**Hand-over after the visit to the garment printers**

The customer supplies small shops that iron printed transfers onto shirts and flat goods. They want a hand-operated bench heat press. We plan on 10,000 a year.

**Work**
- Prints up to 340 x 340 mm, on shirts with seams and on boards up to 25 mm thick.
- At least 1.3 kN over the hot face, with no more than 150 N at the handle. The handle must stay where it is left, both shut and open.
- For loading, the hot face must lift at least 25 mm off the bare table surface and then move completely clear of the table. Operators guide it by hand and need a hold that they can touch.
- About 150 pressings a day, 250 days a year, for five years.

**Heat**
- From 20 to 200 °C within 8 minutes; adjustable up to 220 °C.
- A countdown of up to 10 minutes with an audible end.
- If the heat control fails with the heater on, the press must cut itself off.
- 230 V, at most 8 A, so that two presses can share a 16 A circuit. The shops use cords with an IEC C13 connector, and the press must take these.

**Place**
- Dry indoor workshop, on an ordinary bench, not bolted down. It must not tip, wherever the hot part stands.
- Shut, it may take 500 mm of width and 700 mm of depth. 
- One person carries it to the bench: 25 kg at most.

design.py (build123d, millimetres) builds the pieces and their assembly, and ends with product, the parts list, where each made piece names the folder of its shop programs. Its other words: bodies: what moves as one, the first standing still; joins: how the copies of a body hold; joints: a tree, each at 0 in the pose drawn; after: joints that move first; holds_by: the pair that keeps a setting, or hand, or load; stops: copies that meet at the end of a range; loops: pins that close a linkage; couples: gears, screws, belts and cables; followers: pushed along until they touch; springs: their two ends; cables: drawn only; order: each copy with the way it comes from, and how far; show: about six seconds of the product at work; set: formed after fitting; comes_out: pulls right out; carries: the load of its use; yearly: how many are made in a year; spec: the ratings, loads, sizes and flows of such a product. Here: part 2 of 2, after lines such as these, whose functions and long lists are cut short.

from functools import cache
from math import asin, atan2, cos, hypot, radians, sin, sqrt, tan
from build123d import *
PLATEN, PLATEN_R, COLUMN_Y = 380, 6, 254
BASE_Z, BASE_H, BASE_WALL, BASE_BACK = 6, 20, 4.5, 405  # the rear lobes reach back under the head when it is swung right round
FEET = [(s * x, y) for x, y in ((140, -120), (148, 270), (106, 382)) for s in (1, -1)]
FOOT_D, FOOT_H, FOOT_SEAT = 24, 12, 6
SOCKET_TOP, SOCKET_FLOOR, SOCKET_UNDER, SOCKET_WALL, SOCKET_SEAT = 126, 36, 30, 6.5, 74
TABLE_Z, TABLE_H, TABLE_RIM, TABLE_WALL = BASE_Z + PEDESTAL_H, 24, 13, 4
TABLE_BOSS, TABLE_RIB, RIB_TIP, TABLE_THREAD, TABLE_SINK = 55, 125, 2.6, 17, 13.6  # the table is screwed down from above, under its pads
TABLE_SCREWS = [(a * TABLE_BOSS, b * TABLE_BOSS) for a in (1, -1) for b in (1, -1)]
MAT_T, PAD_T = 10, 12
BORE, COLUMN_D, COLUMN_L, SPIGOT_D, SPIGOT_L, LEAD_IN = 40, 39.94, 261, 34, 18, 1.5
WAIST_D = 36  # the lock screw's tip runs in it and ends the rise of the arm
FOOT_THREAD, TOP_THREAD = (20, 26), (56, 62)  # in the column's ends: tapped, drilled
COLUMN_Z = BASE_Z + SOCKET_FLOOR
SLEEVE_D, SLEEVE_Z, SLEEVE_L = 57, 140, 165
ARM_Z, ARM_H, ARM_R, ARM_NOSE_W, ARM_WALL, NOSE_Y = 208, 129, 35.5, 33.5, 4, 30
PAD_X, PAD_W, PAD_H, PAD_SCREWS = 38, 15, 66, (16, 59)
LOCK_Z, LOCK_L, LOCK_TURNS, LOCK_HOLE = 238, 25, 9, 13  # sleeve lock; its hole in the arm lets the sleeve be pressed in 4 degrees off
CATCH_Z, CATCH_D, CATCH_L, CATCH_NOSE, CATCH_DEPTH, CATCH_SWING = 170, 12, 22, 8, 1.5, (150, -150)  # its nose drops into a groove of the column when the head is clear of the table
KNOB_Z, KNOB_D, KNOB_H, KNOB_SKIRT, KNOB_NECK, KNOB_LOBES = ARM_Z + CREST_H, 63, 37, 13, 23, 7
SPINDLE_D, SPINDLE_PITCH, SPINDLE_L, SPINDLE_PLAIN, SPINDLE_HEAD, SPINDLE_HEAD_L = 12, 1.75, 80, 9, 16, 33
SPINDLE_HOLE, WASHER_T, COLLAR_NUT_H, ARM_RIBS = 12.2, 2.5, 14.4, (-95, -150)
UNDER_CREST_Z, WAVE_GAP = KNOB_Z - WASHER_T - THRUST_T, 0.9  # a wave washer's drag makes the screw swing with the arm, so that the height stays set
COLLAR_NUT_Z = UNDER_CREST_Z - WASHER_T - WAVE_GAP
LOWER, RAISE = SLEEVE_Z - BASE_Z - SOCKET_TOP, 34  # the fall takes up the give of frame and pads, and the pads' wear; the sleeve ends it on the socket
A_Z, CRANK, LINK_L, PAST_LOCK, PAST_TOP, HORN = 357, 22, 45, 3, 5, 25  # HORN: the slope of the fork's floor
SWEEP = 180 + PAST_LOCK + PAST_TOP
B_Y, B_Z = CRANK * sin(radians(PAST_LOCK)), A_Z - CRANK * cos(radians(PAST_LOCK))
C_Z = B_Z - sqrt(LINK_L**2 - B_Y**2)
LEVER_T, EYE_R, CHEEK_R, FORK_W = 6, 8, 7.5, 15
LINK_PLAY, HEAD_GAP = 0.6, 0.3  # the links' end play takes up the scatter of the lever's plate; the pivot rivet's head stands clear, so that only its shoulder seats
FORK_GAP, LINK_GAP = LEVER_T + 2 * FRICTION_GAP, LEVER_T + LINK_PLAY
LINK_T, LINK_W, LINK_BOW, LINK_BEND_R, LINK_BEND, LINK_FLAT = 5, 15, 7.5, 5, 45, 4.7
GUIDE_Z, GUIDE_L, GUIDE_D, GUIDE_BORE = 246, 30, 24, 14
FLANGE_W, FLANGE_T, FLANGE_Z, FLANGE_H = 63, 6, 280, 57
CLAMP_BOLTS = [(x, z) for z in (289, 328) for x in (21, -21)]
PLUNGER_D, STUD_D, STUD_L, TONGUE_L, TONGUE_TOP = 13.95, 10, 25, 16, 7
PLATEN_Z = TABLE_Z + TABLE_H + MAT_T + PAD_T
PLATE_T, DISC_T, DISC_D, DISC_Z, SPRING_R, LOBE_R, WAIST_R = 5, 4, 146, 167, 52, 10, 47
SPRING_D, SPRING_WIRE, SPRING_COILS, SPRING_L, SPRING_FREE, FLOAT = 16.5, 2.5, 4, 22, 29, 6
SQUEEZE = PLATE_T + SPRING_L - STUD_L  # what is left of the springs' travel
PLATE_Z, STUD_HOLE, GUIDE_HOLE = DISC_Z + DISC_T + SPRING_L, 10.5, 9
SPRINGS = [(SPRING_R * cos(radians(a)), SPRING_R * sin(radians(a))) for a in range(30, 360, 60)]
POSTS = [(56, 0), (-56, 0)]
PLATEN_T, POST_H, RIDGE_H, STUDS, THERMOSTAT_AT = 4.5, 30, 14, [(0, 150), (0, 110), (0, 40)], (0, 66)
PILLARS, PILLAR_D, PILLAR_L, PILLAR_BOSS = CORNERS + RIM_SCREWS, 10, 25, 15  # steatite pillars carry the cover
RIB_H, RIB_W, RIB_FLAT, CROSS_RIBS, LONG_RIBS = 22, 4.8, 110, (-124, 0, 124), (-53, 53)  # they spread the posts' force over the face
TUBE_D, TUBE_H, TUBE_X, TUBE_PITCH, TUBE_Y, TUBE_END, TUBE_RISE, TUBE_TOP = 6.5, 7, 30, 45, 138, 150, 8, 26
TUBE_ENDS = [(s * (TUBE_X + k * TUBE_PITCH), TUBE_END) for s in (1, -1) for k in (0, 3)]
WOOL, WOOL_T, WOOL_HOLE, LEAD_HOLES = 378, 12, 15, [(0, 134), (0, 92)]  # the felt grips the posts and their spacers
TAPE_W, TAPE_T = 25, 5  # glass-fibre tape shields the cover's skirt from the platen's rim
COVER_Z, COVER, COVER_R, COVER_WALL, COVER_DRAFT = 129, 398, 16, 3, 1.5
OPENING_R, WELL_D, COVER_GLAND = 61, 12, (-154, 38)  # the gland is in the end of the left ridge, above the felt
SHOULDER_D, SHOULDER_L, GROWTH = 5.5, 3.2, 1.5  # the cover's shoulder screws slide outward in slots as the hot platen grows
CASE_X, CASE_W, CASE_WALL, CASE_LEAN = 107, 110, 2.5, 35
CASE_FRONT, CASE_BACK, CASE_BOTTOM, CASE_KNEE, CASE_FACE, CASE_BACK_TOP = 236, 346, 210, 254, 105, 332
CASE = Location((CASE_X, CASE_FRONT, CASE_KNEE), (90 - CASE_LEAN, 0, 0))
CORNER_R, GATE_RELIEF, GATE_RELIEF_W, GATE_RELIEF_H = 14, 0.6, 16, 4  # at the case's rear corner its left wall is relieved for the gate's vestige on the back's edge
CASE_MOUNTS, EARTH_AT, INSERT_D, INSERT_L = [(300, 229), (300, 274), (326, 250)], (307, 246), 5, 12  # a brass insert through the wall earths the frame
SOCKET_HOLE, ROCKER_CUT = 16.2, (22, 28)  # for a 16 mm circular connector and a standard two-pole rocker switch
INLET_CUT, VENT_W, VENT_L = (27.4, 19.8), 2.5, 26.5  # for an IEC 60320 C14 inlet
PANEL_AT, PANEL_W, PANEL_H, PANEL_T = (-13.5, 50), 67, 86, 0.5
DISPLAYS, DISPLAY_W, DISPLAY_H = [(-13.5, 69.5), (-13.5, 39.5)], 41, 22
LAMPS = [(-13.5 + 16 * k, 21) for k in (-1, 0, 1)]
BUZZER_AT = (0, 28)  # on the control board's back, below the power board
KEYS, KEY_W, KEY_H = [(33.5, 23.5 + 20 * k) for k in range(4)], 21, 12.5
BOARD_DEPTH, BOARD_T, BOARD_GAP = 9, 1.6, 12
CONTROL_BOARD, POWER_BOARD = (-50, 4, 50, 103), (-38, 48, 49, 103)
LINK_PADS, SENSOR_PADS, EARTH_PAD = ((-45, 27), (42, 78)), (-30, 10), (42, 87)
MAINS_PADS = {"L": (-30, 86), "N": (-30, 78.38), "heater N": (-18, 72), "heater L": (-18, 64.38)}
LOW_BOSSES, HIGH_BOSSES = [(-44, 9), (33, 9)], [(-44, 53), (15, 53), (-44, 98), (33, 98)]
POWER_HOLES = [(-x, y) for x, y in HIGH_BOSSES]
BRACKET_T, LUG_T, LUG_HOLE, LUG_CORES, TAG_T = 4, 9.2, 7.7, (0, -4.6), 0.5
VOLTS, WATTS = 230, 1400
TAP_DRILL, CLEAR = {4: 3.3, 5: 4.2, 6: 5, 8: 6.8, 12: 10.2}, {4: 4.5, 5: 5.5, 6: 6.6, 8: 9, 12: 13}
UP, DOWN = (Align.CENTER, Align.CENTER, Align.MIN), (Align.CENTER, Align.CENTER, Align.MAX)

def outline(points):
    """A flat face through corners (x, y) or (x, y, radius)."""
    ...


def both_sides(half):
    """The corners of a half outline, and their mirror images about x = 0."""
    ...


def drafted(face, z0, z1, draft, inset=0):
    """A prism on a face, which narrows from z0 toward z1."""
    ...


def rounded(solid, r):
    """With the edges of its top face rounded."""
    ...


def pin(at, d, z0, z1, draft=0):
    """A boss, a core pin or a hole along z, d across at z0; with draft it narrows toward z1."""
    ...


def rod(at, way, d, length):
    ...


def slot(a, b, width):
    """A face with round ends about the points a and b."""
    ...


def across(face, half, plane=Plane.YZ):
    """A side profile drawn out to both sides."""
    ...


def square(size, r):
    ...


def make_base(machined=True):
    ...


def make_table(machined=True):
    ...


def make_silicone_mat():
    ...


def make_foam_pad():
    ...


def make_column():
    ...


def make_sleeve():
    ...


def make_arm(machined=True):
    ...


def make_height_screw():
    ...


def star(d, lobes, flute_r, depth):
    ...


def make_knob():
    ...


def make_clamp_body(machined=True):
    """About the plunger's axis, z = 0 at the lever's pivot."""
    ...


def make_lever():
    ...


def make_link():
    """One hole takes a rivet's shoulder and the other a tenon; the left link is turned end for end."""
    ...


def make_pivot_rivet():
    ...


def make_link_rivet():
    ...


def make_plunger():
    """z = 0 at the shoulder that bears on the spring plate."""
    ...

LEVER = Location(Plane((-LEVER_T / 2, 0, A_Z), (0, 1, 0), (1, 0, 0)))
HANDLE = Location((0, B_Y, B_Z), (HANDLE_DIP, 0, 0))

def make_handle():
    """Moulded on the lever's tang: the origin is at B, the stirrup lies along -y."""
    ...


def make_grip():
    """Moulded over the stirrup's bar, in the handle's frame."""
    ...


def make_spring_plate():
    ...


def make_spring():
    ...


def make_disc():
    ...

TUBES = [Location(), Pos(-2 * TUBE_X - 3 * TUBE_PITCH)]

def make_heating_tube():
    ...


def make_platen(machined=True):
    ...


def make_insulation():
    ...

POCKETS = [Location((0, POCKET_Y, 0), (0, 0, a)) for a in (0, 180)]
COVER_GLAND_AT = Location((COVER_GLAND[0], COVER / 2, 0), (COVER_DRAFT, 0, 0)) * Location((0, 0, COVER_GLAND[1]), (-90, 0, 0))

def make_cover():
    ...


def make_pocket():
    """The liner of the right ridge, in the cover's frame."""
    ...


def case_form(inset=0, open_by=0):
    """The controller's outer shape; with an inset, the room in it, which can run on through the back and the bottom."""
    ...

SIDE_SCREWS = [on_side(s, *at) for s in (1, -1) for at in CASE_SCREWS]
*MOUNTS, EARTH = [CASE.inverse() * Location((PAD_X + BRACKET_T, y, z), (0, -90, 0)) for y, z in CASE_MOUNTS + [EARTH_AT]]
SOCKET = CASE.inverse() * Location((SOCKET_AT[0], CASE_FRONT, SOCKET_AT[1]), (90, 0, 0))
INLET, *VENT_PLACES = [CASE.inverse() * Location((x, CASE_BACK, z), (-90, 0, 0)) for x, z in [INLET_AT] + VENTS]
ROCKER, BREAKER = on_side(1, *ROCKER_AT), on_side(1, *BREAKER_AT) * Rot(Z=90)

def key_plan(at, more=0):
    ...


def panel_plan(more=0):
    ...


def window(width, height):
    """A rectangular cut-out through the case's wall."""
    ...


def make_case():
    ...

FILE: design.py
def back_room(inset=CASE_WALL):
    """All that lies above the case's bottom and before its back."""
    corner = (CASE_BACK - inset, CASE_BOTTOM + inset, CORNER_R - inset)
    return CASE.inverse() * Pos(CASE_X) * across(outline([(50, corner[1]), corner, (corner[0], 520), (50, 520)]), 2 * CASE_W)


def back_openings():
    reach = (VENT_L - VENT_W) / 2
    return [INLET * window(*INLET_CUT)] + [place * drafted(slot((0, -reach), (0, reach), VENT_W), 1, -3, 0) for place in VENT_PLACES]

def lug_holes(place):
    """The screw's blind hole, and one below it that keeps the lug's root thin."""
    return [Pos(Z=z) * place * pin((0, 0), 2.35, 0, -CASE_WALL - LUG_HOLE, 0.5) for z in LUG_CORES]


def make_case_back():
    """Back and bottom in one, with a lug behind each side screw."""
    with BuildPart() as back:
        add(case_form(CASE_WALL + 0.15, 10))
        add(case_form(), mode=Mode.INTERSECT)
        with BuildPart(mode=Mode.SUBTRACT):
            add(back_room())
            for place in SIDE_SCREWS:
                p, side = place.position, 1 if place.position.X > 0 else -1
                lug = across(outline([(p.Y - 3.3, p.Z + 3.5, 3), (p.Y + 3.3, p.Z + 3.5, 3), (p.Y + 3.8, p.Z - 20), (p.Y - 3.8, p.Z - 20)]), CASE_W)
                add(lug.split(Plane((p.X - side * (CASE_WALL + LUG_T), 0, p.Z), z_dir=(side, 0, -0.01))), mode=Mode.SUBTRACT)
        add([hole for place in SIDE_SCREWS for hole in lug_holes(place)], mode=Mode.SUBTRACT)
        add(back_openings(), mode=Mode.SUBTRACT)
    return back.part


def make_panel():
    with BuildPart() as panel:
        extrude(panel_plan(), PANEL_T)
        with BuildSketch():
            with Locations(*DISPLAYS):
                RectangleRounded(DISPLAY_W - 1, DISPLAY_H - 1, 1)
            with Locations(*LAMPS):
                Circle(2.6)
        extrude(amount=PANEL_T, mode=Mode.SUBTRACT)
    return panel.part


def make_keypad():
    """Four keys on thin webs, over the board's switches; z = 0 on the board."""
    (x, low), high, top = KEYS[0], KEYS[-1][1], BOARD_DEPTH - CASE_WALL
    with BuildPart() as keypad:
        add(drafted(Pos(x) * outline(both_sides([(14.5, low - 10.5, 3), (14.5, high + 10.5, 3)])), 0, top, 1))
        add([drafted(key_plan(at, 2.3), 0, top - 0.6, 1) for at in KEYS], mode=Mode.SUBTRACT)
        add([rounded(drafted(key_plan(at), top - 1, BOARD_DEPTH + 2.5, 1), 1.2) for at in KEYS])
    return keypad.part


def make_board(corners, holes):
    x0, y0, x1, y1 = corners
    with BuildPart() as board:
        extrude(outline([(x0, y0), (x1, y0), (x1, y1), (x0, y1)]), BOARD_T)
        with Locations(*holes):
            Hole(1.6)
    return board.part


def make_control_board():
    return make_board(CONTROL_BOARD, LOW_BOSSES + HIGH_BOSSES)


def make_power_board():
    return make_board(POWER_BOARD, POWER_HOLES)


BRACKET_PLAN = [(-8, 3, 3), (9, 3, 3), (9, 11, 4), (58, 11, 8), (82, 34, 8), (82, 50, 8), (56, 76, 8), (36, 76, 8), (36, 55, 10), (9, 42, 4), (9, PAD_H, 3), (-8, PAD_H, 3)]  # in the arm's y and z
BRACKET_HOLES = [(0, z, CLEAR[5]) for z in PAD_SCREWS] + [(y - COLUMN_Y, z - ARM_Z, CLEAR[4]) for y, z in CASE_MOUNTS + [EARTH_AT]]


def make_bracket():
    with BuildPart() as bracket:
        extrude(outline(BRACKET_PLAN), BRACKET_T)
        for y, z, d in BRACKET_HOLES:
            with Locations((y, z)):
                Hole(d / 2)
    return bracket.part


# ---- Bought parts

def make_stack(*steps, bore=0):
    """A turned shape from (diameter, z0, z1) steps."""
    with BuildPart() as part:
        add([pin((0, 0), d, z0, z1) for d, z0, z1 in steps])
        if bore:
            Hole(bore / 2)
    return part.part


def make_nut(d, flats, height):
    with BuildPart() as nut:
        with BuildSketch():
            RegularPolygon(flats / 2, 6, major_radius=False)
        extrude(amount=height)
        edge = flats / 12
        with BuildSketch(Plane.XZ):
            Polygon((d / 2, 0), (flats / 2, 0), (flats / 2 + 1.8 * edge, edge), (flats / 2 + 1.8 * edge, height - edge), (flats / 2, height), (d / 2, height), align=None)
        revolve(axis=Axis.Z, mode=Mode.INTERSECT)
    return nut.part


def make_lock_nut(d, flats, hexagon, height):
    return make_nut(d, flats, hexagon) + make_stack((0.88 * flats, hexagon, height), bore=d)


def make_pillar():
    return make_stack((PILLAR_D, 0, PILLAR_L), (4, -6, 0)) - pin((0, 0), 4, PILLAR_L, PILLAR_L - 7)


def make_thermostat():
    with BuildPart() as thermostat:
        add(make_stack((4, -6, 0), (16, 0, 11)))
        with Locations((0, 0, 9)):
            Box(6.3, 30, 0.8)
    return thermostat.part


def make_skirt_tape():
    outer, inner = (drafted(square(COVER, COVER_R), 0, TAPE_W, COVER_DRAFT, inset) for inset in (COVER_WALL, COVER_WALL + TAPE_T))
    return outer - inner


def make_earth_tag():
    with BuildPart() as tag:
        with BuildSketch():
            Circle(10.5)
            with Locations((13, 0)):
                Rectangle(10, 5)
            Circle(SOCKET_HOLE / 2, mode=Mode.SUBTRACT)
        extrude(amount=TAG_T)
    return tag.part


def make_bolt(d, length, flats, height):
    with BuildPart() as bolt:
        add(make_nut(d, flats, height))
        add(pin((0, 0), d, height, -length))
    return bolt.part


def make_screw(d, length, head, height, socket=0):
    """A pan head with a cross recess, or a button head with a hexagon socket."""
    with BuildPart() as screw:
        with BuildSketch(Plane.XZ):
            with BuildLine():
                dome = RadiusArc((head / 2, height * (0.15 if socket else 0.42)), (head * (0.2 if socket else 0.29), height), -head * (0.55 if socket else 0.35))
                Polyline(dome @ 1, (0, height), (0, -length), (d / 2, -length), (d / 2, 0), (head / 2, 0), dome @ 0)
            make_face()
        revolve(axis=Axis.Z)
        with BuildSketch(Plane.XY.offset(height)):
            if socket:
                RegularPolygon(socket / 2, 6, major_radius=False)
            else:
                Rectangle(head / 2, head / 9)
                Rectangle(head / 9, head / 2)
        extrude(amount=-height * 0.6, mode=Mode.SUBTRACT)
    return screw.part


def make_sunk_screw(d, length, head):
    with BuildPart() as screw:
        add([pin((0, 0), d, 0, -length), pin((0, 0), head, 0, (d - head) / 2, 45)])
        with BuildSketch():
            RegularPolygon(d / 3, 6, major_radius=False)
        extrude(amount=-0.4 * d, mode=Mode.SUBTRACT)
    return screw.part


def make_foot():
    with BuildPart() as foot:
        add(pin((0, 0), FOOT_D, FOOT_H, 0, 8))
        add([pin((0, 0), 10, 0, FOOT_SEAT), pin((0, 0), 4.3, 0, FOOT_H)], mode=Mode.SUBTRACT)
    return foot.part


def make_lock_screw():
    with BuildPart() as screw:
        extrude(Pos(Z=8) * star(32, 5, 6, 3.5), 12)
        add([pin((0, 0), 14, 0, 8), pin((0, 0), 8, 0, -LOCK_L)])
    return screw.part


def make_catch():
    """A spring plunger, its nose pressed in by the column; z = 0 at the sleeve's bore."""
    return make_stack((CATCH_NOSE, 0, 0.5), (CATCH_D, 0.5, CATCH_L)) - Solid.make_box(16, 1.6, 4, Plane((-8, -0.8, CATCH_L - 2)))


def make_gland():
    with BuildPart() as gland:
        with BuildSketch():
            RegularPolygon(9.5, 6, major_radius=False)
        extrude(amount=3.5)
        add(make_stack((16, -8, 0), (15.2, 3.5, 5.5), (21.2, 5.5, 19)))
        add(pin((0, 0), 21.2, 19, 25, 26))
        Hole(4.25)
    return gland.part


def make_socket():
    """Five-pin 16 mm circular connector: M16x1 on both sides of its flange."""
    return make_stack((16, -11, 7), (19, 0, 1.5), (10, -15, -11)) - pin((0, 0), 12.5, 7, 0)


def make_plug():
    return make_stack((18.5, 1.7, 11), (15, 11, 24), (13, 24, 30), (15, 30, 35), bore=8.6) - pin((0, 0), 16, 1.7, 7)


def make_switch_body():
    with BuildPart() as body:
        Box(25, 32, 2, align=UP)
        Box(21.9, 27.9, 18, align=DOWN)
        with Locations((0, 0, -CASE_WALL - 0.1)):  # snap wings
            Box(8, 29.2, 3, align=DOWN)
        with Locations((0, 0, -18)), GridLocations(11, 10, 2, 2):
            Box(6.3, 0.8, 8, align=DOWN)
        with Locations((0, 0, 2)):
            Box(19.4, 25, 9, align=DOWN, mode=Mode.SUBTRACT)
        add(rod((-11, 0, -1), (1, 0, 0), 3, 22) & Solid.make_box(19.4, 4, 4, Plane((-9.7, -2, -3))))
    return body.part


def make_rocker():
    with BuildPart() as rocker:
        add(across(outline([(-11.5, -3), (11.5, -7), (11.5, 2.5), (0, 3.5, 20), (-10, 7)]), 9.5))
        add(rod((-11, 0, -1), (1, 0, 0), 3.1, 22), mode=Mode.SUBTRACT)
    return rocker.part

def make_inlet():
    """IEC 60320 C14, snap-in."""
    with BuildPart() as inlet:
        Box(30.5, 22.5, 3, align=UP)
        Box(27.3, 19.7, 16, align=DOWN)
        with Locations((0, 0, -CASE_WALL - 0.1)):  # snap wings
            Box(8, 21, 3, align=DOWN)
        add(drafted(outline(both_sides([(7.5, -8), (12, -3.5), (12, 8, 2)])), 3, -13, 0), mode=Mode.SUBTRACT)
        with Locations((-7, 2, -1), (7, 2, -1), (0, -2, -1)):
            Box(2, 4, 23, align=DOWN)
    return inlet.part


def make_breaker():
    with BuildPart() as breaker:
        with Locations((0, 0, -CASE_WALL)):
            Box(14, 22, 28, align=DOWN)
        with Locations((0, 0, -CASE_WALL - 28)), GridLocations(0, 12, 1, 2):
            Box(6.3, 0.8, 8, align=DOWN)
        add(make_stack((12, -CASE_WALL, 7), (7, 7, 11)))
    return breaker.part


def make_display():
    with BuildPart() as display:
        Box(DISPLAY_W, DISPLAY_H, BOARD_DEPTH - PANEL_T - 0.1, align=UP)
    return display.part


def make_lamp():
    with BuildPart() as lamp:
        add(make_stack((5.8, 0, 1), (5, 1, 6.1)))
        with Locations((0, 0, 6.1)):
            Sphere(2.5)
    return lamp.part


def make_buzzer():
    return make_stack((12, 0, 9.5)) - pin((0, 0), 2, 9.5, 7)


def make_lug(d, length):
    """A ring terminal on an M4 screw, with a barrel d across."""
    with BuildPart() as lug:
        add(make_stack((8, 0, 1), bore=4.3))
        with Locations((0, -6, 0)):
            Box(4, 6, 1, align=UP)
        add(rod((0, -6.5, d / 2), (0, -1, 0), d, length))
    return lug.part


FLIP = Rot(180, 0, 0)
ARM, COVER_AT = Pos(0, COLUMN_Y, ARM_Z), Pos(Z=COVER_Z)
LOCK = Location((0, COLUMN_Y + WAIST_D / 2 + LOCK_L, LOCK_Z), (-90, 0, 0))
EARTH_LUG = CASE * EARTH * Pos(Z=-INSERT_L) * FLIP
PIVOTS = [(0, 0, A_Z), (0, B_Y, B_Z), (0, 0, C_Z)]
LINKS = [Location(Plane(Vector(a) + (s * LINK_GAP / 2, 0, 0), Vector(b) - a, (s, 0, 0))) for s, a, b in ((1, *PIVOTS[1:]), (-1, *PIVOTS[:0:-1]))]
BOARD, POWER = CASE * Pos(Z=-BOARD_DEPTH - BOARD_T), CASE * Pos(Z=-BOARD_DEPTH - BOARD_T - BOARD_GAP) * Rot(Y=180)

if __name__ == "__main__":
    link, spring, pocket, rivet, foot = make_link(), make_spring(), make_pocket(), make_link_rivet(), make_foot()
    display, lamp = make_display(), make_lamp()
    foot_screw, table_screw, stud_screw = make_screw(4, 20, 8, 3.1), make_sunk_screw(6, 40, 13.44), make_screw(4, 6, 8, 3.1)
    cover_screw = make_screw(4, SHOULDER_L + 5.5, 8.5, 2.4) + pin((0, 0), SHOULDER_D, 0, -SHOULDER_L)
    guide_screw, bracket_screw, mount_screw = make_screw(8, 45, 14, 4.4, 5), make_screw(5, 12, 9.5, 2.75, 3), make_screw(4.2, 13, 8, 3.5)
    case_screw, short_screw, long_screw = (make_screw(2.9, length, 5.5, 2.4) for length in (9.5, 8, 22))
    clamp_bolt, head_bolt, guide_nut = make_bolt(8, 20, 13, 5.3), make_bolt(8, 30, 13, 5.3), make_nut(8, 13, 6.8)
    washer_12, washer_8 = make_stack((24, 0, WASHER_T), bore=13), make_stack((16, 0, 1.6), bore=8.4)
    post_spacer, pillar, earth_lug = make_stack((16, 0, DISC_Z - PLATEN_Z - POST_H), bore=8.4), make_pillar(), make_lug(4, 8)
    board_spacer, friction_washer = make_stack((6, 0, BOARD_GAP), bore=3.2), make_stack((16, 0, 0.5), bore=8.4)
    assembly = Compound(children=[
        Pos(Z=BASE_Z) * make_base(),  # Base-1
        *[Pos(at) * foot for at in FEET],  # Foot

        *[Pos(*at, FOOT_SEAT) * FLIP * foot_screw for at in FEET],  # Foot screw
        Pos(Z=TABLE_Z) * make_table(),  # Table-1
        *[Pos(*at, TABLE_Z + TABLE_H - (TABLE_SINK - 13.44) / 2) * table_screw for at in TABLE_SCREWS],  # Table screw
        Pos(Z=TABLE_Z + TABLE_H) * make_silicone_mat(),  # Silicone mat-1
        Pos(Z=PLATEN_Z - PAD_T) * make_foam_pad(),  # Foam pad-1
        Pos(0, COLUMN_Y, COLUMN_Z) * make_column(),  # Column-1
        Pos(0, COLUMN_Y, BASE_Z + SOCKET_UNDER) * FLIP * washer_12,  # Column washer-1
        Pos(0, COLUMN_Y, BASE_Z + SOCKET_UNDER - WASHER_T) * FLIP * make_bolt(12, 25, 18, 7.5),  # Column bolt-1
        ARM * make_arm(),  # Arm-1
        Pos(0, COLUMN_Y, SLEEVE_Z) * make_sleeve(),  # Sleeve-1
        LOCK * make_lock_screw(),  # Lock screw-1
        Location((0, COLUMN_Y + BORE / 2, CATCH_Z), (-90, 0, 0)) * make_catch(),  # Catch-1
        Pos(0, COLUMN_Y, KNOB_Z) * make_height_screw(),  # Height screw-1
        Pos(0, COLUMN_Y, KNOB_Z) * make_knob(),  # Knob-1
        *[Pos(0, COLUMN_Y, z - WASHER_T) * washer_12 for z in (KNOB_Z, UNDER_CREST_Z)],  # Thrust washer
        Pos(0, COLUMN_Y, COLLAR_NUT_Z) * make_stack((24, 0, WAVE_GAP), bore=13),  # Wave washer-1
        Pos(0, COLUMN_Y, COLLAR_NUT_Z) * FLIP * make_lock_nut(12, 18, 10.8, COLLAR_NUT_H),  # Collar nut-1
        Pos(Z=A_Z) * make_clamp_body(),  # Clamp body-1
        *[Location((x, NOSE_Y - FLANGE_T, z), (90, 0, 0)) * clamp_bolt for x, z in CLAMP_BOLTS],  # Clamp bolt
        LEVER * make_lever(),  # Lever-1
        HANDLE * make_handle(),  # Handle-1
        HANDLE * make_grip(),  # Grip-1
        *[place * link for place in LINKS],  # Link
        *[Location((s * LEVER_T / 2, 0, A_Z), (0, s * 90, 0)) * friction_washer for s in (1, -1)],  # Friction washer
        Location((FORK_W / 2 + HEAD_GAP, 0, A_Z), (0, 90, 0)) * make_pivot_rivet(),  # Pivot rivet-1
        *[place * Pos(Z=LINK_T) * rivet for place in LINKS],  # Link rivet
        Pos(Z=PLATE_Z + PLATE_T) * make_plunger(),  # Plunger-1
        Pos(Z=PLATE_Z) * make_spring_plate(),  # Spring plate-1
        Pos(Z=PLATE_Z) * FLIP * make_lock_nut(10, 16, 8.4, 11.4),  # Plunger nut-1
        *[Pos(*at, DISC_Z + DISC_T) * spring for at in SPRINGS],  # Spring
        *[Pos(*at, PLATE_Z + PLATE_T + FLOAT) * guide_screw for at in SPRINGS],  # Guide screw
        *[Pos(*at, DISC_Z) * FLIP * guide_nut for at in SPRINGS],  # Guide nut
        Pos(Z=DISC_Z) * make_disc(),  # Disc-1
        *[Pos(*at, DISC_Z + DISC_T) * washer_8 for at in POSTS],  # Head washer
        *[Pos(*at, DISC_Z + DISC_T + 1.6) * head_bolt for at in POSTS],  # Head bolt
        *[Pos(*at, PLATEN_Z + POST_H) * post_spacer for at in POSTS],  # Post spacer
        Pos(Z=PLATEN_Z) * make_platen(),  # Platen-1
        *[Pos(Z=PLATEN_Z) * place * make_heating_tube() for place in TUBES],  # Heating tube
        Pos(*STUDS[0], PLATEN_Z + RIDGE_H) * earth_lug,  # Earth lug-1
        Pos(*STUDS[1], PLATEN_Z + RIDGE_H) * make_lug(6, 14),  # Thermal fuse-1
        Pos(*THERMOSTAT_AT, PLATEN_Z + RIDGE_H) * make_thermostat(),  # Thermostat-1
        Pos(*STUDS[2], PLATEN_Z + RIDGE_H) * make_lug(4, 10),  # Thermocouple-1
        *[Pos(*at, PLATEN_Z + RIDGE_H + 1) * stud_screw for at in STUDS],  # Lug screw
        Pos(Z=PLATEN_Z + RIB_H) * make_insulation(),  # Insulation-1
        *[Pos(*at, PLATEN_Z + PILLAR_BOSS) * pillar for at in PILLARS],  # Standoff
        COVER_AT * make_cover(),  # Cover-1
        *[COVER_AT * place * pocket for place in POCKETS],  # Pocket
        COVER_AT * make_skirt_tape(),  # Skirt tape-1
        *[Pos(*at, PLATEN_Z + PILLAR_BOSS + PILLAR_L + SHOULDER_L) * cover_screw for at in PILLARS],  # Cover screw
        COVER_AT * COVER_GLAND_AT * make_gland(),  # Gland-1
        COVER_AT * COVER_GLAND_AT * Pos(Z=-COVER_WALL) * FLIP * make_nut(16, 22, 4.5),  # Gland nut-1
        Plane.YZ.offset(PAD_X).location * Pos(COLUMN_Y, ARM_Z) * make_bracket(),  # Bracket-1
        *[Location((PAD_X + BRACKET_T, COLUMN_Y, ARM_Z + z), (0, 90, 0)) * bracket_screw for z in PAD_SCREWS],  # Bracket screw
        CASE * EARTH * make_stack((INSERT_D, -INSERT_L, 0), bore=4),  # Earth insert-1
        EARTH_LUG * earth_lug,  # Earth lug-2
        EARTH_LUG * Pos(Z=1) * stud_screw,  # Lug screw-4
        CASE * EARTH * Pos(Z=BRACKET_T) * make_screw(4, 10, 8, 3.1),  # Earth screw-1
        *[CASE * place * Pos(Z=BRACKET_T) * mount_screw for place in MOUNTS],  # Mount screw
        CASE * make_case(),  # Case-1
        CASE * make_case_back(),  # Case back-1
        *[CASE * place * case_screw for place in SIDE_SCREWS],  # Case screw
        CASE * Pos(Z=-PANEL_T) * make_panel(),  # Panel-1
        CASE * Pos(Z=-BOARD_DEPTH) * make_keypad(),  # Keypad-1
        BOARD * make_control_board(),  # Control board-1
        *[CASE * Pos(*at, -BOARD_DEPTH) * display for at in DISPLAYS],  # Display
        *[CASE * Pos(*at, -BOARD_DEPTH) * lamp for at in LAMPS],  # Lamp
        BOARD * Pos(BUZZER_AT) * FLIP * make_buzzer(),  # Buzzer-1
        *[BOARD * Pos(at) * FLIP * short_screw for at in LOW_BOSSES],  # Control board screw
        *[BOARD * Pos(at) * FLIP * board_spacer for at in HIGH_BOSSES],  # Board spacer
        POWER * make_power_board(),  # Power board-1
        *[POWER * Pos(*at, BOARD_T) * long_screw for at in POWER_HOLES],  # Power board screw
        CASE * SOCKET * make_socket(),  # Socket-1
        CASE * SOCKET * Pos(Z=-CASE_WALL) * FLIP * make_earth_tag(),  # Earth tag-1
        CASE * SOCKET * Pos(Z=-CASE_WALL - TAG_T) * FLIP * make_nut(16, 19, 3),  # Socket nut-1
        CASE * SOCKET * make_plug(),  # Plug-1
        CASE * ROCKER * make_switch_body(),  # Switch-1
        CASE * ROCKER * make_rocker(),  # Rocker-1
        CASE * INLET * make_inlet(),  # Inlet-1
        CASE * BREAKER * make_breaker(),  # Breaker-1
        CASE * BREAKER * make_nut(12, 16, 3),  # Breaker nut-1
    ])


def copies(name, count, first=1):
    return [f"{name}-{k}" for k in range(first, first + count)]


def made(folder, material, finish, *threads):
    return {"folder": folder, "material": material, "finish": finish} | ({"threads": list(threads)} if threads else {})


def thread(male, d, pitch, z0, z1, at=(0, 0)):
    return {"male": male, "d": d, "pitch": pitch, "from": [*at, z0], "to": [*at, z1]}


def put(names, way, travel):
    return {"put": [names] if isinstance(names, str) else names, "from": list(way), "travel": travel}


def spot(place, *at):
    return list((place * Pos(*at)).position)


def way(place, *along):
    return list((place * Pos(*along)).position - place.position)


X, Y, Z, NX, NY, NZ = (1, 0, 0), (0, 1, 0), (0, 0, 1), (-1, 0, 0), (0, -1, 0), (0, 0, -1)
FACE, BEHIND = way(CASE, 0, 0, 1), way(CASE, 0, 0, -1)


def cable(d, finish, *points):
    """Through (body, point) pairs; each point's direction is toward its neighbours, unless it is given."""
    at = [Vector(p[1]) for p in points]
    along = [p[2] if len(p) > 2 else list((at[min(k + 1, len(at) - 1)] - at[max(k - 1, 0)]).normalized()) for k, p in enumerate(points)]
    return {"d": d, "finish": finish, "through": [[p[0], list(p[1]), list(v)] for p, v in zip(points, along)]}


def lead(body, colour, *points):
    """In the head a lead has glass braid, in the controller PVC."""
    return cable(2.2, colour + (" fabric" if body == "head" else " plastic"), *[(body, p) for p in points])


HEAD_ENTRY, HEAD_EXIT = (spot(COVER_AT * COVER_GLAND_AT, 0, 0, z) for z in (-7, 24))
WIRE_Z, LUG_Z = PLATEN_Z + RIB_H + WOOL_T + 1.5, PLATEN_Z + RIDGE_H + 2
INNER_R, OUTER_R, INNER_L, OUTER_L = [(*at, PLATEN_Z + TUBE_TOP + 5) for at in TUBE_ENDS]
RISER, DOWN_AT = (COVER_GLAND[0] + 10, 168, WIRE_Z + 1), [[(*at, z) for z in (WIRE_Z, WIRE_Z - WOOL_T)] for at in LEAD_HOLES]
THERMOSTAT_TABS = [(0, THERMOSTAT_AT[1] + s * 14, PLATEN_Z + RIDGE_H + 9) for s in (1, -1)]
SOCKET_PINS = [spot(CASE * SOCKET, 3.5 * cos(radians(a)), 3.5 * sin(radians(a)), -15) for a in range(90, 450, 72)]
SWITCH_TABS = [spot(CASE * ROCKER, x, y, -25) for y in (5, -5) for x in (5.5, -5.5)]
BREAKER_TABS = [spot(CASE * BREAKER, 0, y, -CASE_WALL - 35) for y in (6, -6)]
INLET_L, INLET_N, INLET_EARTH = (spot(CASE * INLET, x, y, -23) for x, y in ((7, 2), (-7, 2), (0, -2)))
MAINS = {name: [spot(POWER, *p) for p in ((x - 3, 44, y / 4), (x - 3, y - 9, y / 4 + 4), (x, y, 20), (x, y, BOARD_T))] for name, (x, y) in MAINS_PADS.items()}  # they pass beside the triac's heat sink
CABLES = [
    # The head's cable is of silicone, for 180 C
    cable(8.4, "black rubber", ("arm", spot(CASE * SOCKET, 0, 0, 34), NY), ("arm", (75, 182, 222)), ("head", (56, 176, 200)), ("head", (32, 180, 190)), ("head", (4, 185, 194)),
          ("head", (-23, 191, 193)), ("head", (-55, 206, 177)), ("head", (-77, 224, 152)), ("head", (-104, 246, 135)), ("head", (-133, 256, 138)), ("head", (-150, 244, 159)), ("head", HEAD_EXIT, NY), ("head", HEAD_ENTRY, NY)),
    # In the head: live through the thermal fuse and the limit thermostat to both tubes, neutral and earth
    lead("head", "brown", HEAD_ENTRY, RISER, (-50, 115, WIRE_Z), *DOWN_AT[1], (0, STUDS[1][1] - 9, LUG_Z + 3)),
    lead("head", "brown", (0, STUDS[1][1] - 19, LUG_Z + 3), (0, 85, LUG_Z + 4), THERMOSTAT_TABS[0]),
    lead("head", "brown", THERMOSTAT_TABS[1], (12, 54, LUG_Z + 2), (12, 80, LUG_Z + 2), *DOWN_AT[1][::-1], (24, 125, WIRE_Z), (*INNER_R[:2], WIRE_Z), INNER_R),
    lead("head", "brown", INNER_R, (26, 152, WIRE_Z), (0, 158, WIRE_Z), (-26, 152, WIRE_Z), INNER_L),
    lead("head", "blue", HEAD_ENTRY, (COVER_GLAND[0] - 4, 168, WIRE_Z + 6), (-164, 153, WIRE_Z + 2), OUTER_L),
    lead("head", "blue", OUTER_L, (-162, 146, WIRE_Z + 1), (-100, 112, WIRE_Z + 2), (100, 112, WIRE_Z + 2), (162, 146, WIRE_Z + 1), OUTER_R),
    lead("head", "green", HEAD_ENTRY, RISER, (-45, 132, WIRE_Z), *DOWN_AT[0], (0, STUDS[0][1] - 13, LUG_Z)),
    lead("head", "white", HEAD_ENTRY, RISER, (-60, 100, WIRE_Z), *DOWN_AT[1], (-13, 78, LUG_Z), (-12, 26, LUG_Z), (0, STUDS[2][1] - 15, LUG_Z)),  # both type K wires in one sleeve
    # In the controller: inlet, breaker, switch, power board, socket; earth to the socket's shell, the frame, the 5 V side and the pin between live and sensor
    lead("arm", "brown", INLET_L, (113, 317, 241), (121, 324, 252), BREAKER_TABS[1]),
    lead("arm", "brown", BREAKER_TABS[0], (127, 313, 268), (128, 310, 238), SWITCH_TABS[0]),
    lead("arm", "blue", INLET_N, (110, 311, 240), SWITCH_TABS[1]),
    lead("arm", "brown", SWITCH_TABS[2], (131, 296, 240), *MAINS["L"]),
    lead("arm", "blue", SWITCH_TABS[3], (134, 297, 252), *MAINS["N"]),
    lead("arm", "brown", SOCKET_PINS[0], (95, 272, 242), *MAINS["heater L"]),
    lead("arm", "blue", SOCKET_PINS[1], (92, 278, 244), *MAINS["heater N"]),
    lead("arm", "green", INLET_EARTH, (95, 290, 228), SOCKET_PINS[4]),
    lead("arm", "green", SOCKET_PINS[4], (90, 256, 226), spot(CASE * SOCKET, 16, 0, -CASE_WALL - TAG_T)),
    lead("arm", "green", INLET_EARTH, (88, 318, 244), (68, 328, 246), spot(EARTH_LUG, 0, -14, 2)),

    lead("arm", "green", INLET_EARTH, (74, 318, 252), (66, 322, 290), *[spot(POWER, *EARTH_PAD, BOARD_T + z) for z in (14, 0)]),
    lead("arm", "white", SOCKET_PINS[3], spot(BOARD, *SENSOR_PADS, -20), spot(BOARD, *SENSOR_PADS, 0)),
    lead("arm", "white", SOCKET_PINS[2], spot(BOARD, SENSOR_PADS[0] - 2.5, SENSOR_PADS[1], -20), spot(BOARD, SENSOR_PADS[0] - 2.5, SENSOR_PADS[1], 0)),
    *[lead("arm", colour, *[spot(BOARD, LINK_PADS[0][0], LINK_PADS[0][1] + 2.5 * k, z) for z in (0, -24)], *[spot(POWER, LINK_PADS[1][0], LINK_PADS[1][1] - 2.5 * k, BOARD_T + z) for z in (16, 0)])
      for k, colour in enumerate(("red", "black", "yellow"))],
]
BLACK, CAST_BLACK, RED = "#2e3033 plastic", "#2b2d30 paint", "#e0262c plastic"

product = {
    "name": "Swing-away heat press",
    "yearly": 10000,
    "pieces": {
        "Base": made("base", "aluminium A380", "black paint"),
        "Table": made("table", "aluminium A380", "black paint"),
        "Silicone mat": made("silicone_mat", "silicone", "#a9a7a2 rubber"),
        "Foam pad": made("foam_pad", "silicone", "#efe9cf rubber"),
        "Column": made("column", "mild steel S235", "zinc steel", thread(False, 12, 1.75, 0, FOOT_THREAD[0]), thread(False, SPINDLE_D, SPINDLE_PITCH, COLUMN_L - TOP_THREAD[0], COLUMN_L)),
        "Sleeve": made("sleeve", "mild steel S235", CAST_BLACK),
        "Arm": made("arm", "aluminium A380", CAST_BLACK),
        "Height screw": made("height_screw", "cold-heading steel C10C", "zinc steel", thread(True, SPINDLE_D, SPINDLE_PITCH, -SPINDLE_PLAIN, -SPINDLE_L)),
        "Knob": made("knob", "ABS", RED),
        "Clamp body": made("clamp_body", "cast steel", "black paint"),
        "Lever": made("lever", "structural steel S355", "zinc steel"),
        "Link": made("link", "structural steel S355", "zinc steel"),
        "Pivot rivet": made("pivot_rivet", "cold-heading steel C10C", "zinc steel") | {"set": True},
        "Link rivet": made("link_rivet", "cold-heading steel C10C", "zinc steel") | {"set": True},
        "Plunger": made("plunger", "free-cutting steel 11SMnPb30", "chrome", thread(True, STUD_D, 1.5, -3, -STUD_L)),
        "Handle": made("handle", "PA6-GF30", BLACK),
        "Grip": made("grip", "TPE", RED),
        "Spring plate": made("spring_plate", "structural steel S355", "black paint"),
        "Spring": made("spring", "spring steel", "zinc steel"),
        "Disc": made("disc", "structural steel S355", "#d81e26 paint", *[thread(False, 8, 1.25, 0, DISC_T, at) for at in SPRINGS]),
        "Platen": made("platen", "aluminium A380", "dark grey paint"),  # the coat is PTFE
        "Insulation": made("insulation", "felt", "white felt"),  # needled glass-fibre felt for 500 C
        "Cover": made("cover", "PA6-GF30 V0", BLACK),
        "Pocket": made("pocket", "PA6-GF30", RED),
        "Bracket": made("bracket", "mild steel S235", "black paint"),
        "Case": made("case", "ABS V0", BLACK),
        "Case back": made("case_back", "ABS V0", BLACK),
        "Panel": made("panel", "PC", "#14161a plastic"),
        "Keypad": made("keypad", "silicone", "#e0262c rubber"),
        "Control board": made("control_board", "FR4", "green plastic"),
        "Power board": made("power_board", "FR4", "green plastic"),

        # The gland is of PVDF, for 150 C; the column and clamp bolts have thread lock
        **{name: {"bought": size, "finish": {"Gland": "black plastic", "Head bolt": "stainless steel", "Earth insert": "brass"}.get(name, "zinc steel")} for name, size in {
            "Foot screw": "ISO7045 M4x20", "Table screw": "ISO10642 M6x40", "Column bolt": "ISO4017 M12x25", "Column washer": "ISO7089 M12", "Thrust washer": "ISO7089 M12", "Friction washer": "DIN137 M8",
            "Collar nut": "ISO7040 M12", "Clamp bolt": "ISO4017 M8x20", "Plunger nut": "ISO7040 M10", "Guide screw": "ISO7380 M8x45", "Guide nut": "ISO4032 M8",
            "Head washer": "ISO7089 M8", "Head bolt": "ISO4017 M8x30", "Lug screw": "ISO7045 M4x6", "Earth insert": "INSERT M4x12", "Earth screw": "ISO7045 M4x10",
            "Bracket screw": "ISO7380 M5x12", "Mount screw": "TAPPING 4.2x13", "Case screw": "TAPPING 2.9x9.5", "Control board screw": "TAPPING 2.9x8",
            "Power board screw": "TAPPING 2.9x22", "Gland": "GLAND M16"}.items()},
        **{name: {"bought": what, "material": material, "finish": finish, "grams": grams} for name, (what, material, finish, grams) in {
            "Foot": ("screw-on rubber foot 24 x 12", "rubber", "black rubber", 6),
            "Wave washer": ("wave spring washer 24 x 13 x 0.5, 1.5 high when free", "spring steel", "blackened steel", 1),
            "Skirt tape": ("self-adhesive glass-fibre felt tape 25 x 5, for 500 C, 1.55 m", "glass fibre", "white felt", 30),
            "Heating tube": ("tubular heater 6.5 mm, 230 V 700 W, bent, with M4 terminals", "stainless steel 304", "stainless steel", 190),
            "Thermal fuse": ("thermal fuse 250 V 10 A 280 C in an insulated screw clip", "brass C260", "white plastic", 3),
            "Thermocouple": ("type K thermocouple with M4 ring lug", "stainless steel 304", "stainless steel", 1),
            "Earth lug": ("serrated M4 ring terminal of nickel-plated steel, for 340 C", "steel DC01", "nickel", 1),
            "Earth tag": ("M16 earth tag", "brass C260", "brass", 1),
            "Post spacer": ("steatite spacer 16 x 8.4 x 13", "ceramic", "white plastic", 6),
            "Board spacer": ("nylon spacer 6 x 3.2 x 12", "PA6", "white plastic", 1),
            "Display": ("three-digit LED display 41 x 22", "PC", "#3a3c3a plastic", 6),
            "Lamp": ("indicator LED, 5 mm, 2 V 10 mA", "PC", "clear", 0.3),
            "Buzzer": ("buzzer 12 x 9.5, 5 V 30 mA, 85 dB at 10 cm", "PA6", "black plastic", 2),
            "Inlet": ("mains inlet IEC C14 250 V 10 A, snap-in", "PA6", "black plastic", 9),
            "Switch": ("two-pole rocker switch 250 V 16 A, cut-out 28 x 22", "PA6", "black plastic", 12),
            "Rocker": ("two-pole rocker switch 250 V 16 A, cut-out 28 x 22", "PA6", "black plastic", 3)}.items()},
        **{name: {"bought": what, "material": material, "finish": finish, "grams": grams, "threads": [thread(*sizes)]} for name, (what, material, finish, grams, *sizes) in {
            "Lock screw": ("star knob screw M8x25, 32 mm", "mild steel S235", "black plastic", 22, True, 8, 1.25, 0, -LOCK_L),  # its knob is of plastic
            "Catch": ("spring plunger M12x22 with a round POM nose 8 mm, 60 N, with thread lock", "mild steel S235", "blackened steel", 15, True, CATCH_D, 1.75, 0.5, CATCH_L),
            "Thermostat": ("ceramic bimetal limit thermostat KSD301 250 V 10 A, opens at 260 C, M4 stud", "ceramic", "white plastic", 7, True, 4, 0.7, 0, -6),
            "Cover screw": ("pan head shoulder screw M4, shoulder 5.5 x 3.2", "mild steel S235", "zinc steel", 2, True, 4, 0.7, -SHOULDER_L, -SHOULDER_L - 5.5),
            "Gland nut": ("gland lock nut M16x1.5, for 150 C", "PVDF", "black plastic", 2, False, 16, 1.5, 0, 4.5),
            "Socket": ("five-pole 16 mm panel socket with female contacts, 250 V 7 A", "brass C360", "chrome", 10, True, 16, 1, 7, -11),
            "Socket nut": ("panel nut M16x1", "brass C360", "chrome", 3, False, 16, 1, 0, 3),
            "Plug": ("five-pin 16 mm cable plug 250 V 7 A", "brass C360", "chrome", 16, False, 16, 1, 1.7, 7),
            "Breaker": ("push-to-reset thermal circuit breaker 250 V 7 A, M12x1 bush", "PA6", "black plastic", 15, True, 12, 1, -CASE_WALL, 7),
            "Breaker nut": ("panel nut M12x1", "brass C360", "chrome", 2, False, 12, 1, 0, 3)}.items()},
        "Standoff": {"bought": "steatite standoff insulator 10 x 25, M4 steel stud and M4 thread", "material": "ceramic", "finish": "white plastic", "grams": 6,
                     "threads": [thread(True, 4, 0.7, 0, -6), thread(False, 4, 0.7, PILLAR_L - 7, PILLAR_L)]},
    },
    "bodies": {
        "frame": [],
        "arm": ["Arm-1", "Sleeve-1", "Catch-1", "Clamp body-1", *copies("Clamp bolt", 4), "Pivot rivet-1", *copies("Friction washer", 2), "Bracket-1", *copies("Bracket screw", 2), *copies("Mount screw", 3), "Case-1", "Case back-1",
                *copies("Case screw", 8), "Panel-1", "Keypad-1", "Control board-1", *copies("Display", 2), *copies("Lamp", 3), "Buzzer-1", *copies("Control board screw", 2), *copies("Board spacer", 4),
                "Power board-1", *copies("Power board screw", 4), "Earth insert-1", "Earth lug-2", "Lug screw-4", "Earth screw-1", "Earth tag-1", "Socket-1", "Socket nut-1", "Plug-1", "Switch-1", "Breaker-1", "Breaker nut-1", "Inlet-1"],
        "knob": ["Height screw-1", "Knob-1", *copies("Thrust washer", 2), "Wave washer-1", "Collar nut-1"],
        "lock": ["Lock screw-1"],
        "rocker": ["Rocker-1"],
        "lever": ["Lever-1", "Handle-1", "Grip-1"],
        "links": [*copies("Link", 2), *copies("Link rivet", 2)],
        "plunger": ["Plunger-1", "Spring plate-1", "Plunger nut-1"],
        "head": ["Platen-1", "Disc-1", *copies("Spring", 6), *copies("Guide screw", 6), *copies("Guide nut", 6), *copies("Head washer", 2), *copies("Head bolt", 2),
                 *copies("Post spacer", 2), *copies("Heating tube", 2), "Earth lug-1", "Thermal fuse-1", "Thermostat-1", "Thermocouple-1", *copies("Lug screw", 3), "Insulation-1",
                 *copies("Standoff", 8), "Cover-1", *copies("Pocket", 2), "Skirt tape-1", *copies("Cover screw", 8), "Gland-1", "Gland nut-1"],
    },
    "joins": [
        ["Silicone mat-1", "Table-1", "rests"], ["Foam pad-1", "Silicone mat-1", "rests"],
        ["Pivot rivet-1", "Clamp body-1", "stake"], ["Link rivet-1", "Link-2", "stake"], ["Link rivet-2", "Link-1", "stake"],
        ["Sleeve-1", "Arm-1", "press"], ["Knob-1", "Height screw-1", "overmould"], ["Handle-1", "Lever-1", "overmould"], ["Grip-1", "Handle-1", "overmould"],
        *[["Platen-1", tube, "overmould"] for tube in copies("Heating tube", 2)],  # cast in
        *[[pocket, "Cover-1", "snap"] for pocket in copies("Pocket", 2)],
        ["Skirt tape-1", "Cover-1", "glue"], ["Earth insert-1", "Case-1", "press"], ["Panel-1", "Case-1", "glue"], ["Switch-1", "Case-1", "snap"], ["Inlet-1", "Case back-1", "snap"],
        *[[part, "Control board-1", "solder"] for part in copies("Display", 2) + copies("Lamp", 3) + ["Buzzer-1"]],
    ],
    "joints": [
        {"name": "column", "type": "turn-slide", "on": "frame", "moves": "arm", "at": [0, COLUMN_Y, SLEEVE_Z], "axis": Z, "range": {"slide": [-LOWER, RAISE]},
         "after": {"lever": SWEEP, "lock": 180}, "holds_by": ["Lock screw-1", "Column-1"]},
        {"name": "knob", "type": "hinge", "on": "arm", "moves": "knob", "at": [0, COLUMN_Y, KNOB_Z], "axis": Z, "range": [-LOWER * 360 / SPINDLE_PITCH, RAISE * 360 / SPINDLE_PITCH],
         "after": {"lever": SWEEP, "lock": 180}, "holds_by": ["Thrust washer-2", "Arm-1"]},
        {"name": "lock", "type": "screw", "on": "arm", "moves": "lock", "at": spot(LOCK, 0, 0, 0), "axis": Y, "pitch": 1.25, "range": [0, 360 * LOCK_TURNS], "comes_out": True},
        {"name": "lever", "type": "hinge", "on": "arm", "moves": "lever", "at": PIVOTS[0], "axis": NX, "range": [0, SWEEP], "holds_by": ["Friction washer-1", "Lever-1"]},
        {"name": "links", "type": "hinge", "on": "lever", "moves": "links", "at": PIVOTS[1], "axis": X},
        {"name": "plunger", "type": "slide", "on": "arm", "moves": "plunger", "at": [0, 0, GUIDE_Z], "axis": Z, "range": [-0.1, 2 * CRANK]},
        {"name": "float", "type": "slide", "on": "plunger", "moves": "head", "at": [0, 0, PLATE_Z], "axis": Z, "range": [-FLOAT, SQUEEZE]},
        {"name": "switch", "type": "hinge", "on": "arm", "moves": "rocker", "at": spot(CASE * ROCKER, 0, 0, -1), "axis": way(CASE * ROCKER, 1, 0, 0), "range": [0, 20], "holds_by": ["Rocker-1", "Switch-1"]},
    ],
    "loops": [{"between": ["links", "plunger"], "at": PIVOTS[2], "axis": X}],
    # A swing also turns the screw in the column, which shifts the arm 0.44 a quarter turn and back again
    "couples": [{"follows": "column.slide", "drive": "knob", "ratio": SPINDLE_PITCH / 360, "between": ["Column-1", "Height screw-1"]}],
    "followers": [{"joint": "float", "between": ["Platen-1", "Foam pad-1"], "toward": -1}],
    "stops": [{"joint": "lever", "at": 0, "between": ["Lever-1", "Clamp body-1"]}, {"joint": "lever", "at": SWEEP, "between": ["Lever-1", "Clamp body-1"]},
              {"joint": "float", "at": -FLOAT, "between": ["Guide screw-1", "Spring plate-1"]}, {"joint": "float", "at": SQUEEZE, "between": ["Plunger-1", "Disc-1"]},
              {"joint": "column.slide", "at": -LOWER, "between": ["Sleeve-1", "Base-1"]}, {"joint": "column.slide", "at": RAISE, "between": ["Lock screw-1", "Column-1"]}],
    "springs": [{"copy": f"Spring-{k}", "from": ["head", [*at, DISC_Z + DISC_T]], "to": ["plunger", [*at, PLATE_Z]]} for k, at in enumerate(SPRINGS, 1)],
    "cables": CABLES,
    "carries": [{"on": ["Foam pad-1"], "newtons": 1500}],  # the closing force, which returns through column and arm and not through the feet
    "spec": {"volts": VOLTS, "watts": WATTS, "hot": {"Heating tube-1": 250, "Heating tube-2": 250},
             "work": [{"drive": "lever", "by": "arm", "out": "plunger", "travel": 2 * CRANK}], "loads": [{"joint": "lever", "newtons": 150}]},
    "order": [
        {"put": ["Base-1"]}, put(copies("Foot", 6), NZ, 20), put(copies("Foot screw", 6), NZ, 30),
        put("Column-1", Z, 100), put("Column washer-1", NZ, 70), put("Column bolt-1", NZ, 70), put("Table-1", Z, 30), put(copies("Table screw", 4), Z, 45), put("Silicone mat-1", Z, 20), put("Foam pad-1", Z, 20),
        {"group": "knob", "steps": [{"put": ["Height screw-1"]}, put("Knob-1", Z, 40)]},
        {"group": "arm", "steps": [{"put": ["Arm-1"]}, put("Sleeve-1", NZ, 110), put("Thrust washer-1", Z, 10), put("@knob", Z, 90), put("Thrust washer-2", NZ, 205), put("Wave washer-1", NZ, 205),
                                   put("Collar nut-1", NZ, 205)]},
        put("@arm", Z, 180), put("Catch-1", Y, 30),
        {"group": "cover", "steps": [{"put": ["Cover-1"]}, put("Pocket-1", X, 70), put("Pocket-2", NX, 70), put("Gland-1", way(COVER_GLAND_AT, 0, 0, 1), 15), put("Gland nut-1", way(COVER_GLAND_AT, 0, 0, -1), 10),
                                     put("Skirt tape-1", NZ, 30)]},
        {"group": "head", "steps": [{"put": copies("Heating tube", 2)}, put("Platen-1", NZ, 40), put(["Earth lug-1", "Thermal fuse-1", "Thermostat-1", "Thermocouple-1"], Z, 20), put(copies("Lug screw", 3), Z, 20),
                                    put(copies("Standoff", 8), Z, 20), put("Insulation-1", Z, 30), put("@cover", Z, 50), put(copies("Cover screw", 8), Z, 70), put(copies("Post spacer", 2), Z, 30)]},
        put("@head", NY, 420),
        {"group": "lever", "steps": [{"put": ["Lever-1"]}, put("Handle-1", way(HANDLE, 0, -1, 0), 70), put("Grip-1", way(HANDLE, 0, -1, 0), 30)]},
        {"group": "toggle", "steps": [{"put": ["Clamp body-1"]}, put("Plunger-1", NZ, 60), put("@lever", NY, 30), put(copies("Friction washer", 2), NY, 30), put("Pivot rivet-1", X, 25),
                                      put("Link-1", X, 20), put("Link-2", NX, 20), put("Link rivet-1", X, 25), put("Link rivet-2", NX, 25),
                                      put("Spring plate-1", NZ, 25), put("Plunger nut-1", NZ, 25), put(copies("Spring", 6), NZ, 20), put("Disc-1", NZ, 20),
                                      put(copies("Guide screw", 6), Z, 47), put(copies("Guide nut", 6), NZ, 10)]},
        {"put": ["@toggle"], "path": [[0, 0, 12], [0, -260, 0]]}, put(copies("Clamp bolt", 4), NY, 25),
        put(copies("Head washer", 2), Z, 40), put(copies("Head bolt", 2), Z, 45),
        {"group": "readout", "steps": [{"put": ["Control board-1"]}, put(copies("Display", 2) + copies("Lamp", 3), FACE, 10), put("Buzzer-1", BEHIND, 15)]},
        {"group": "switch", "steps": [{"put": ["Switch-1", "Rocker-1"]}]},
        {"group": "back", "steps": [{"put": ["Case back-1"]}, put("Inlet-1", Y, 30)]},
        {"group": "controller", "steps": [
            {"put": ["Case-1"]}, put("Earth insert-1", NX, 15), put("Panel-1", FACE, 5), put("Keypad-1", BEHIND, 120), put("@readout", BEHIND, 120), put(copies("Control board screw", 2) + copies("Board spacer", 4), BEHIND, 120),
            put("Power board-1", BEHIND, 100), put(copies("Power board screw", 4), BEHIND, 100), put("Earth lug-2", X, 10), put("Lug screw-4", X, 10),
            put("Socket-1", NY, 20), put("Earth tag-1", Y, 110), put("Socket nut-1", Y, 110),
            {"put": ["Breaker-1"], "path": [way(CASE * BREAKER, 0, 0, -14), [0, 50, 0]]}, put("Breaker nut-1", way(CASE * BREAKER, 0, 0, 1), 15), put("@switch", way(CASE * ROCKER, 0, 0, 1), 30),
            put("@back", BEHIND, 100), put(copies("Case screw", 4), way(CASE * SIDE_SCREWS[0], 0, 0, 1), 12), put(copies("Case screw", 4, 5), way(CASE * SIDE_SCREWS[4], 0, 0, 1), 12)]},
        put("Bracket-1", X, 20), put(copies("Bracket screw", 2), X, 20), put("@controller", X, 30), put(copies("Mount screw", 3) + ["Earth screw-1"], NX, 20), put("Plug-1", NY, 15), put("Lock screw-1", Y, 30),
    ],
    "show": [{"light": True, "seconds": 0.6}, {"move": {"lever": SWEEP, "lock": 180}, "seconds": 1.4}, {"move": {"column.turn": CATCH_SWING[0]}, "seconds": 1.3},
             {"move": {"column.turn": 0}, "seconds": 1.3}, {"move": {"lever": 0, "lock": 0}, "seconds": 1.4}],
}
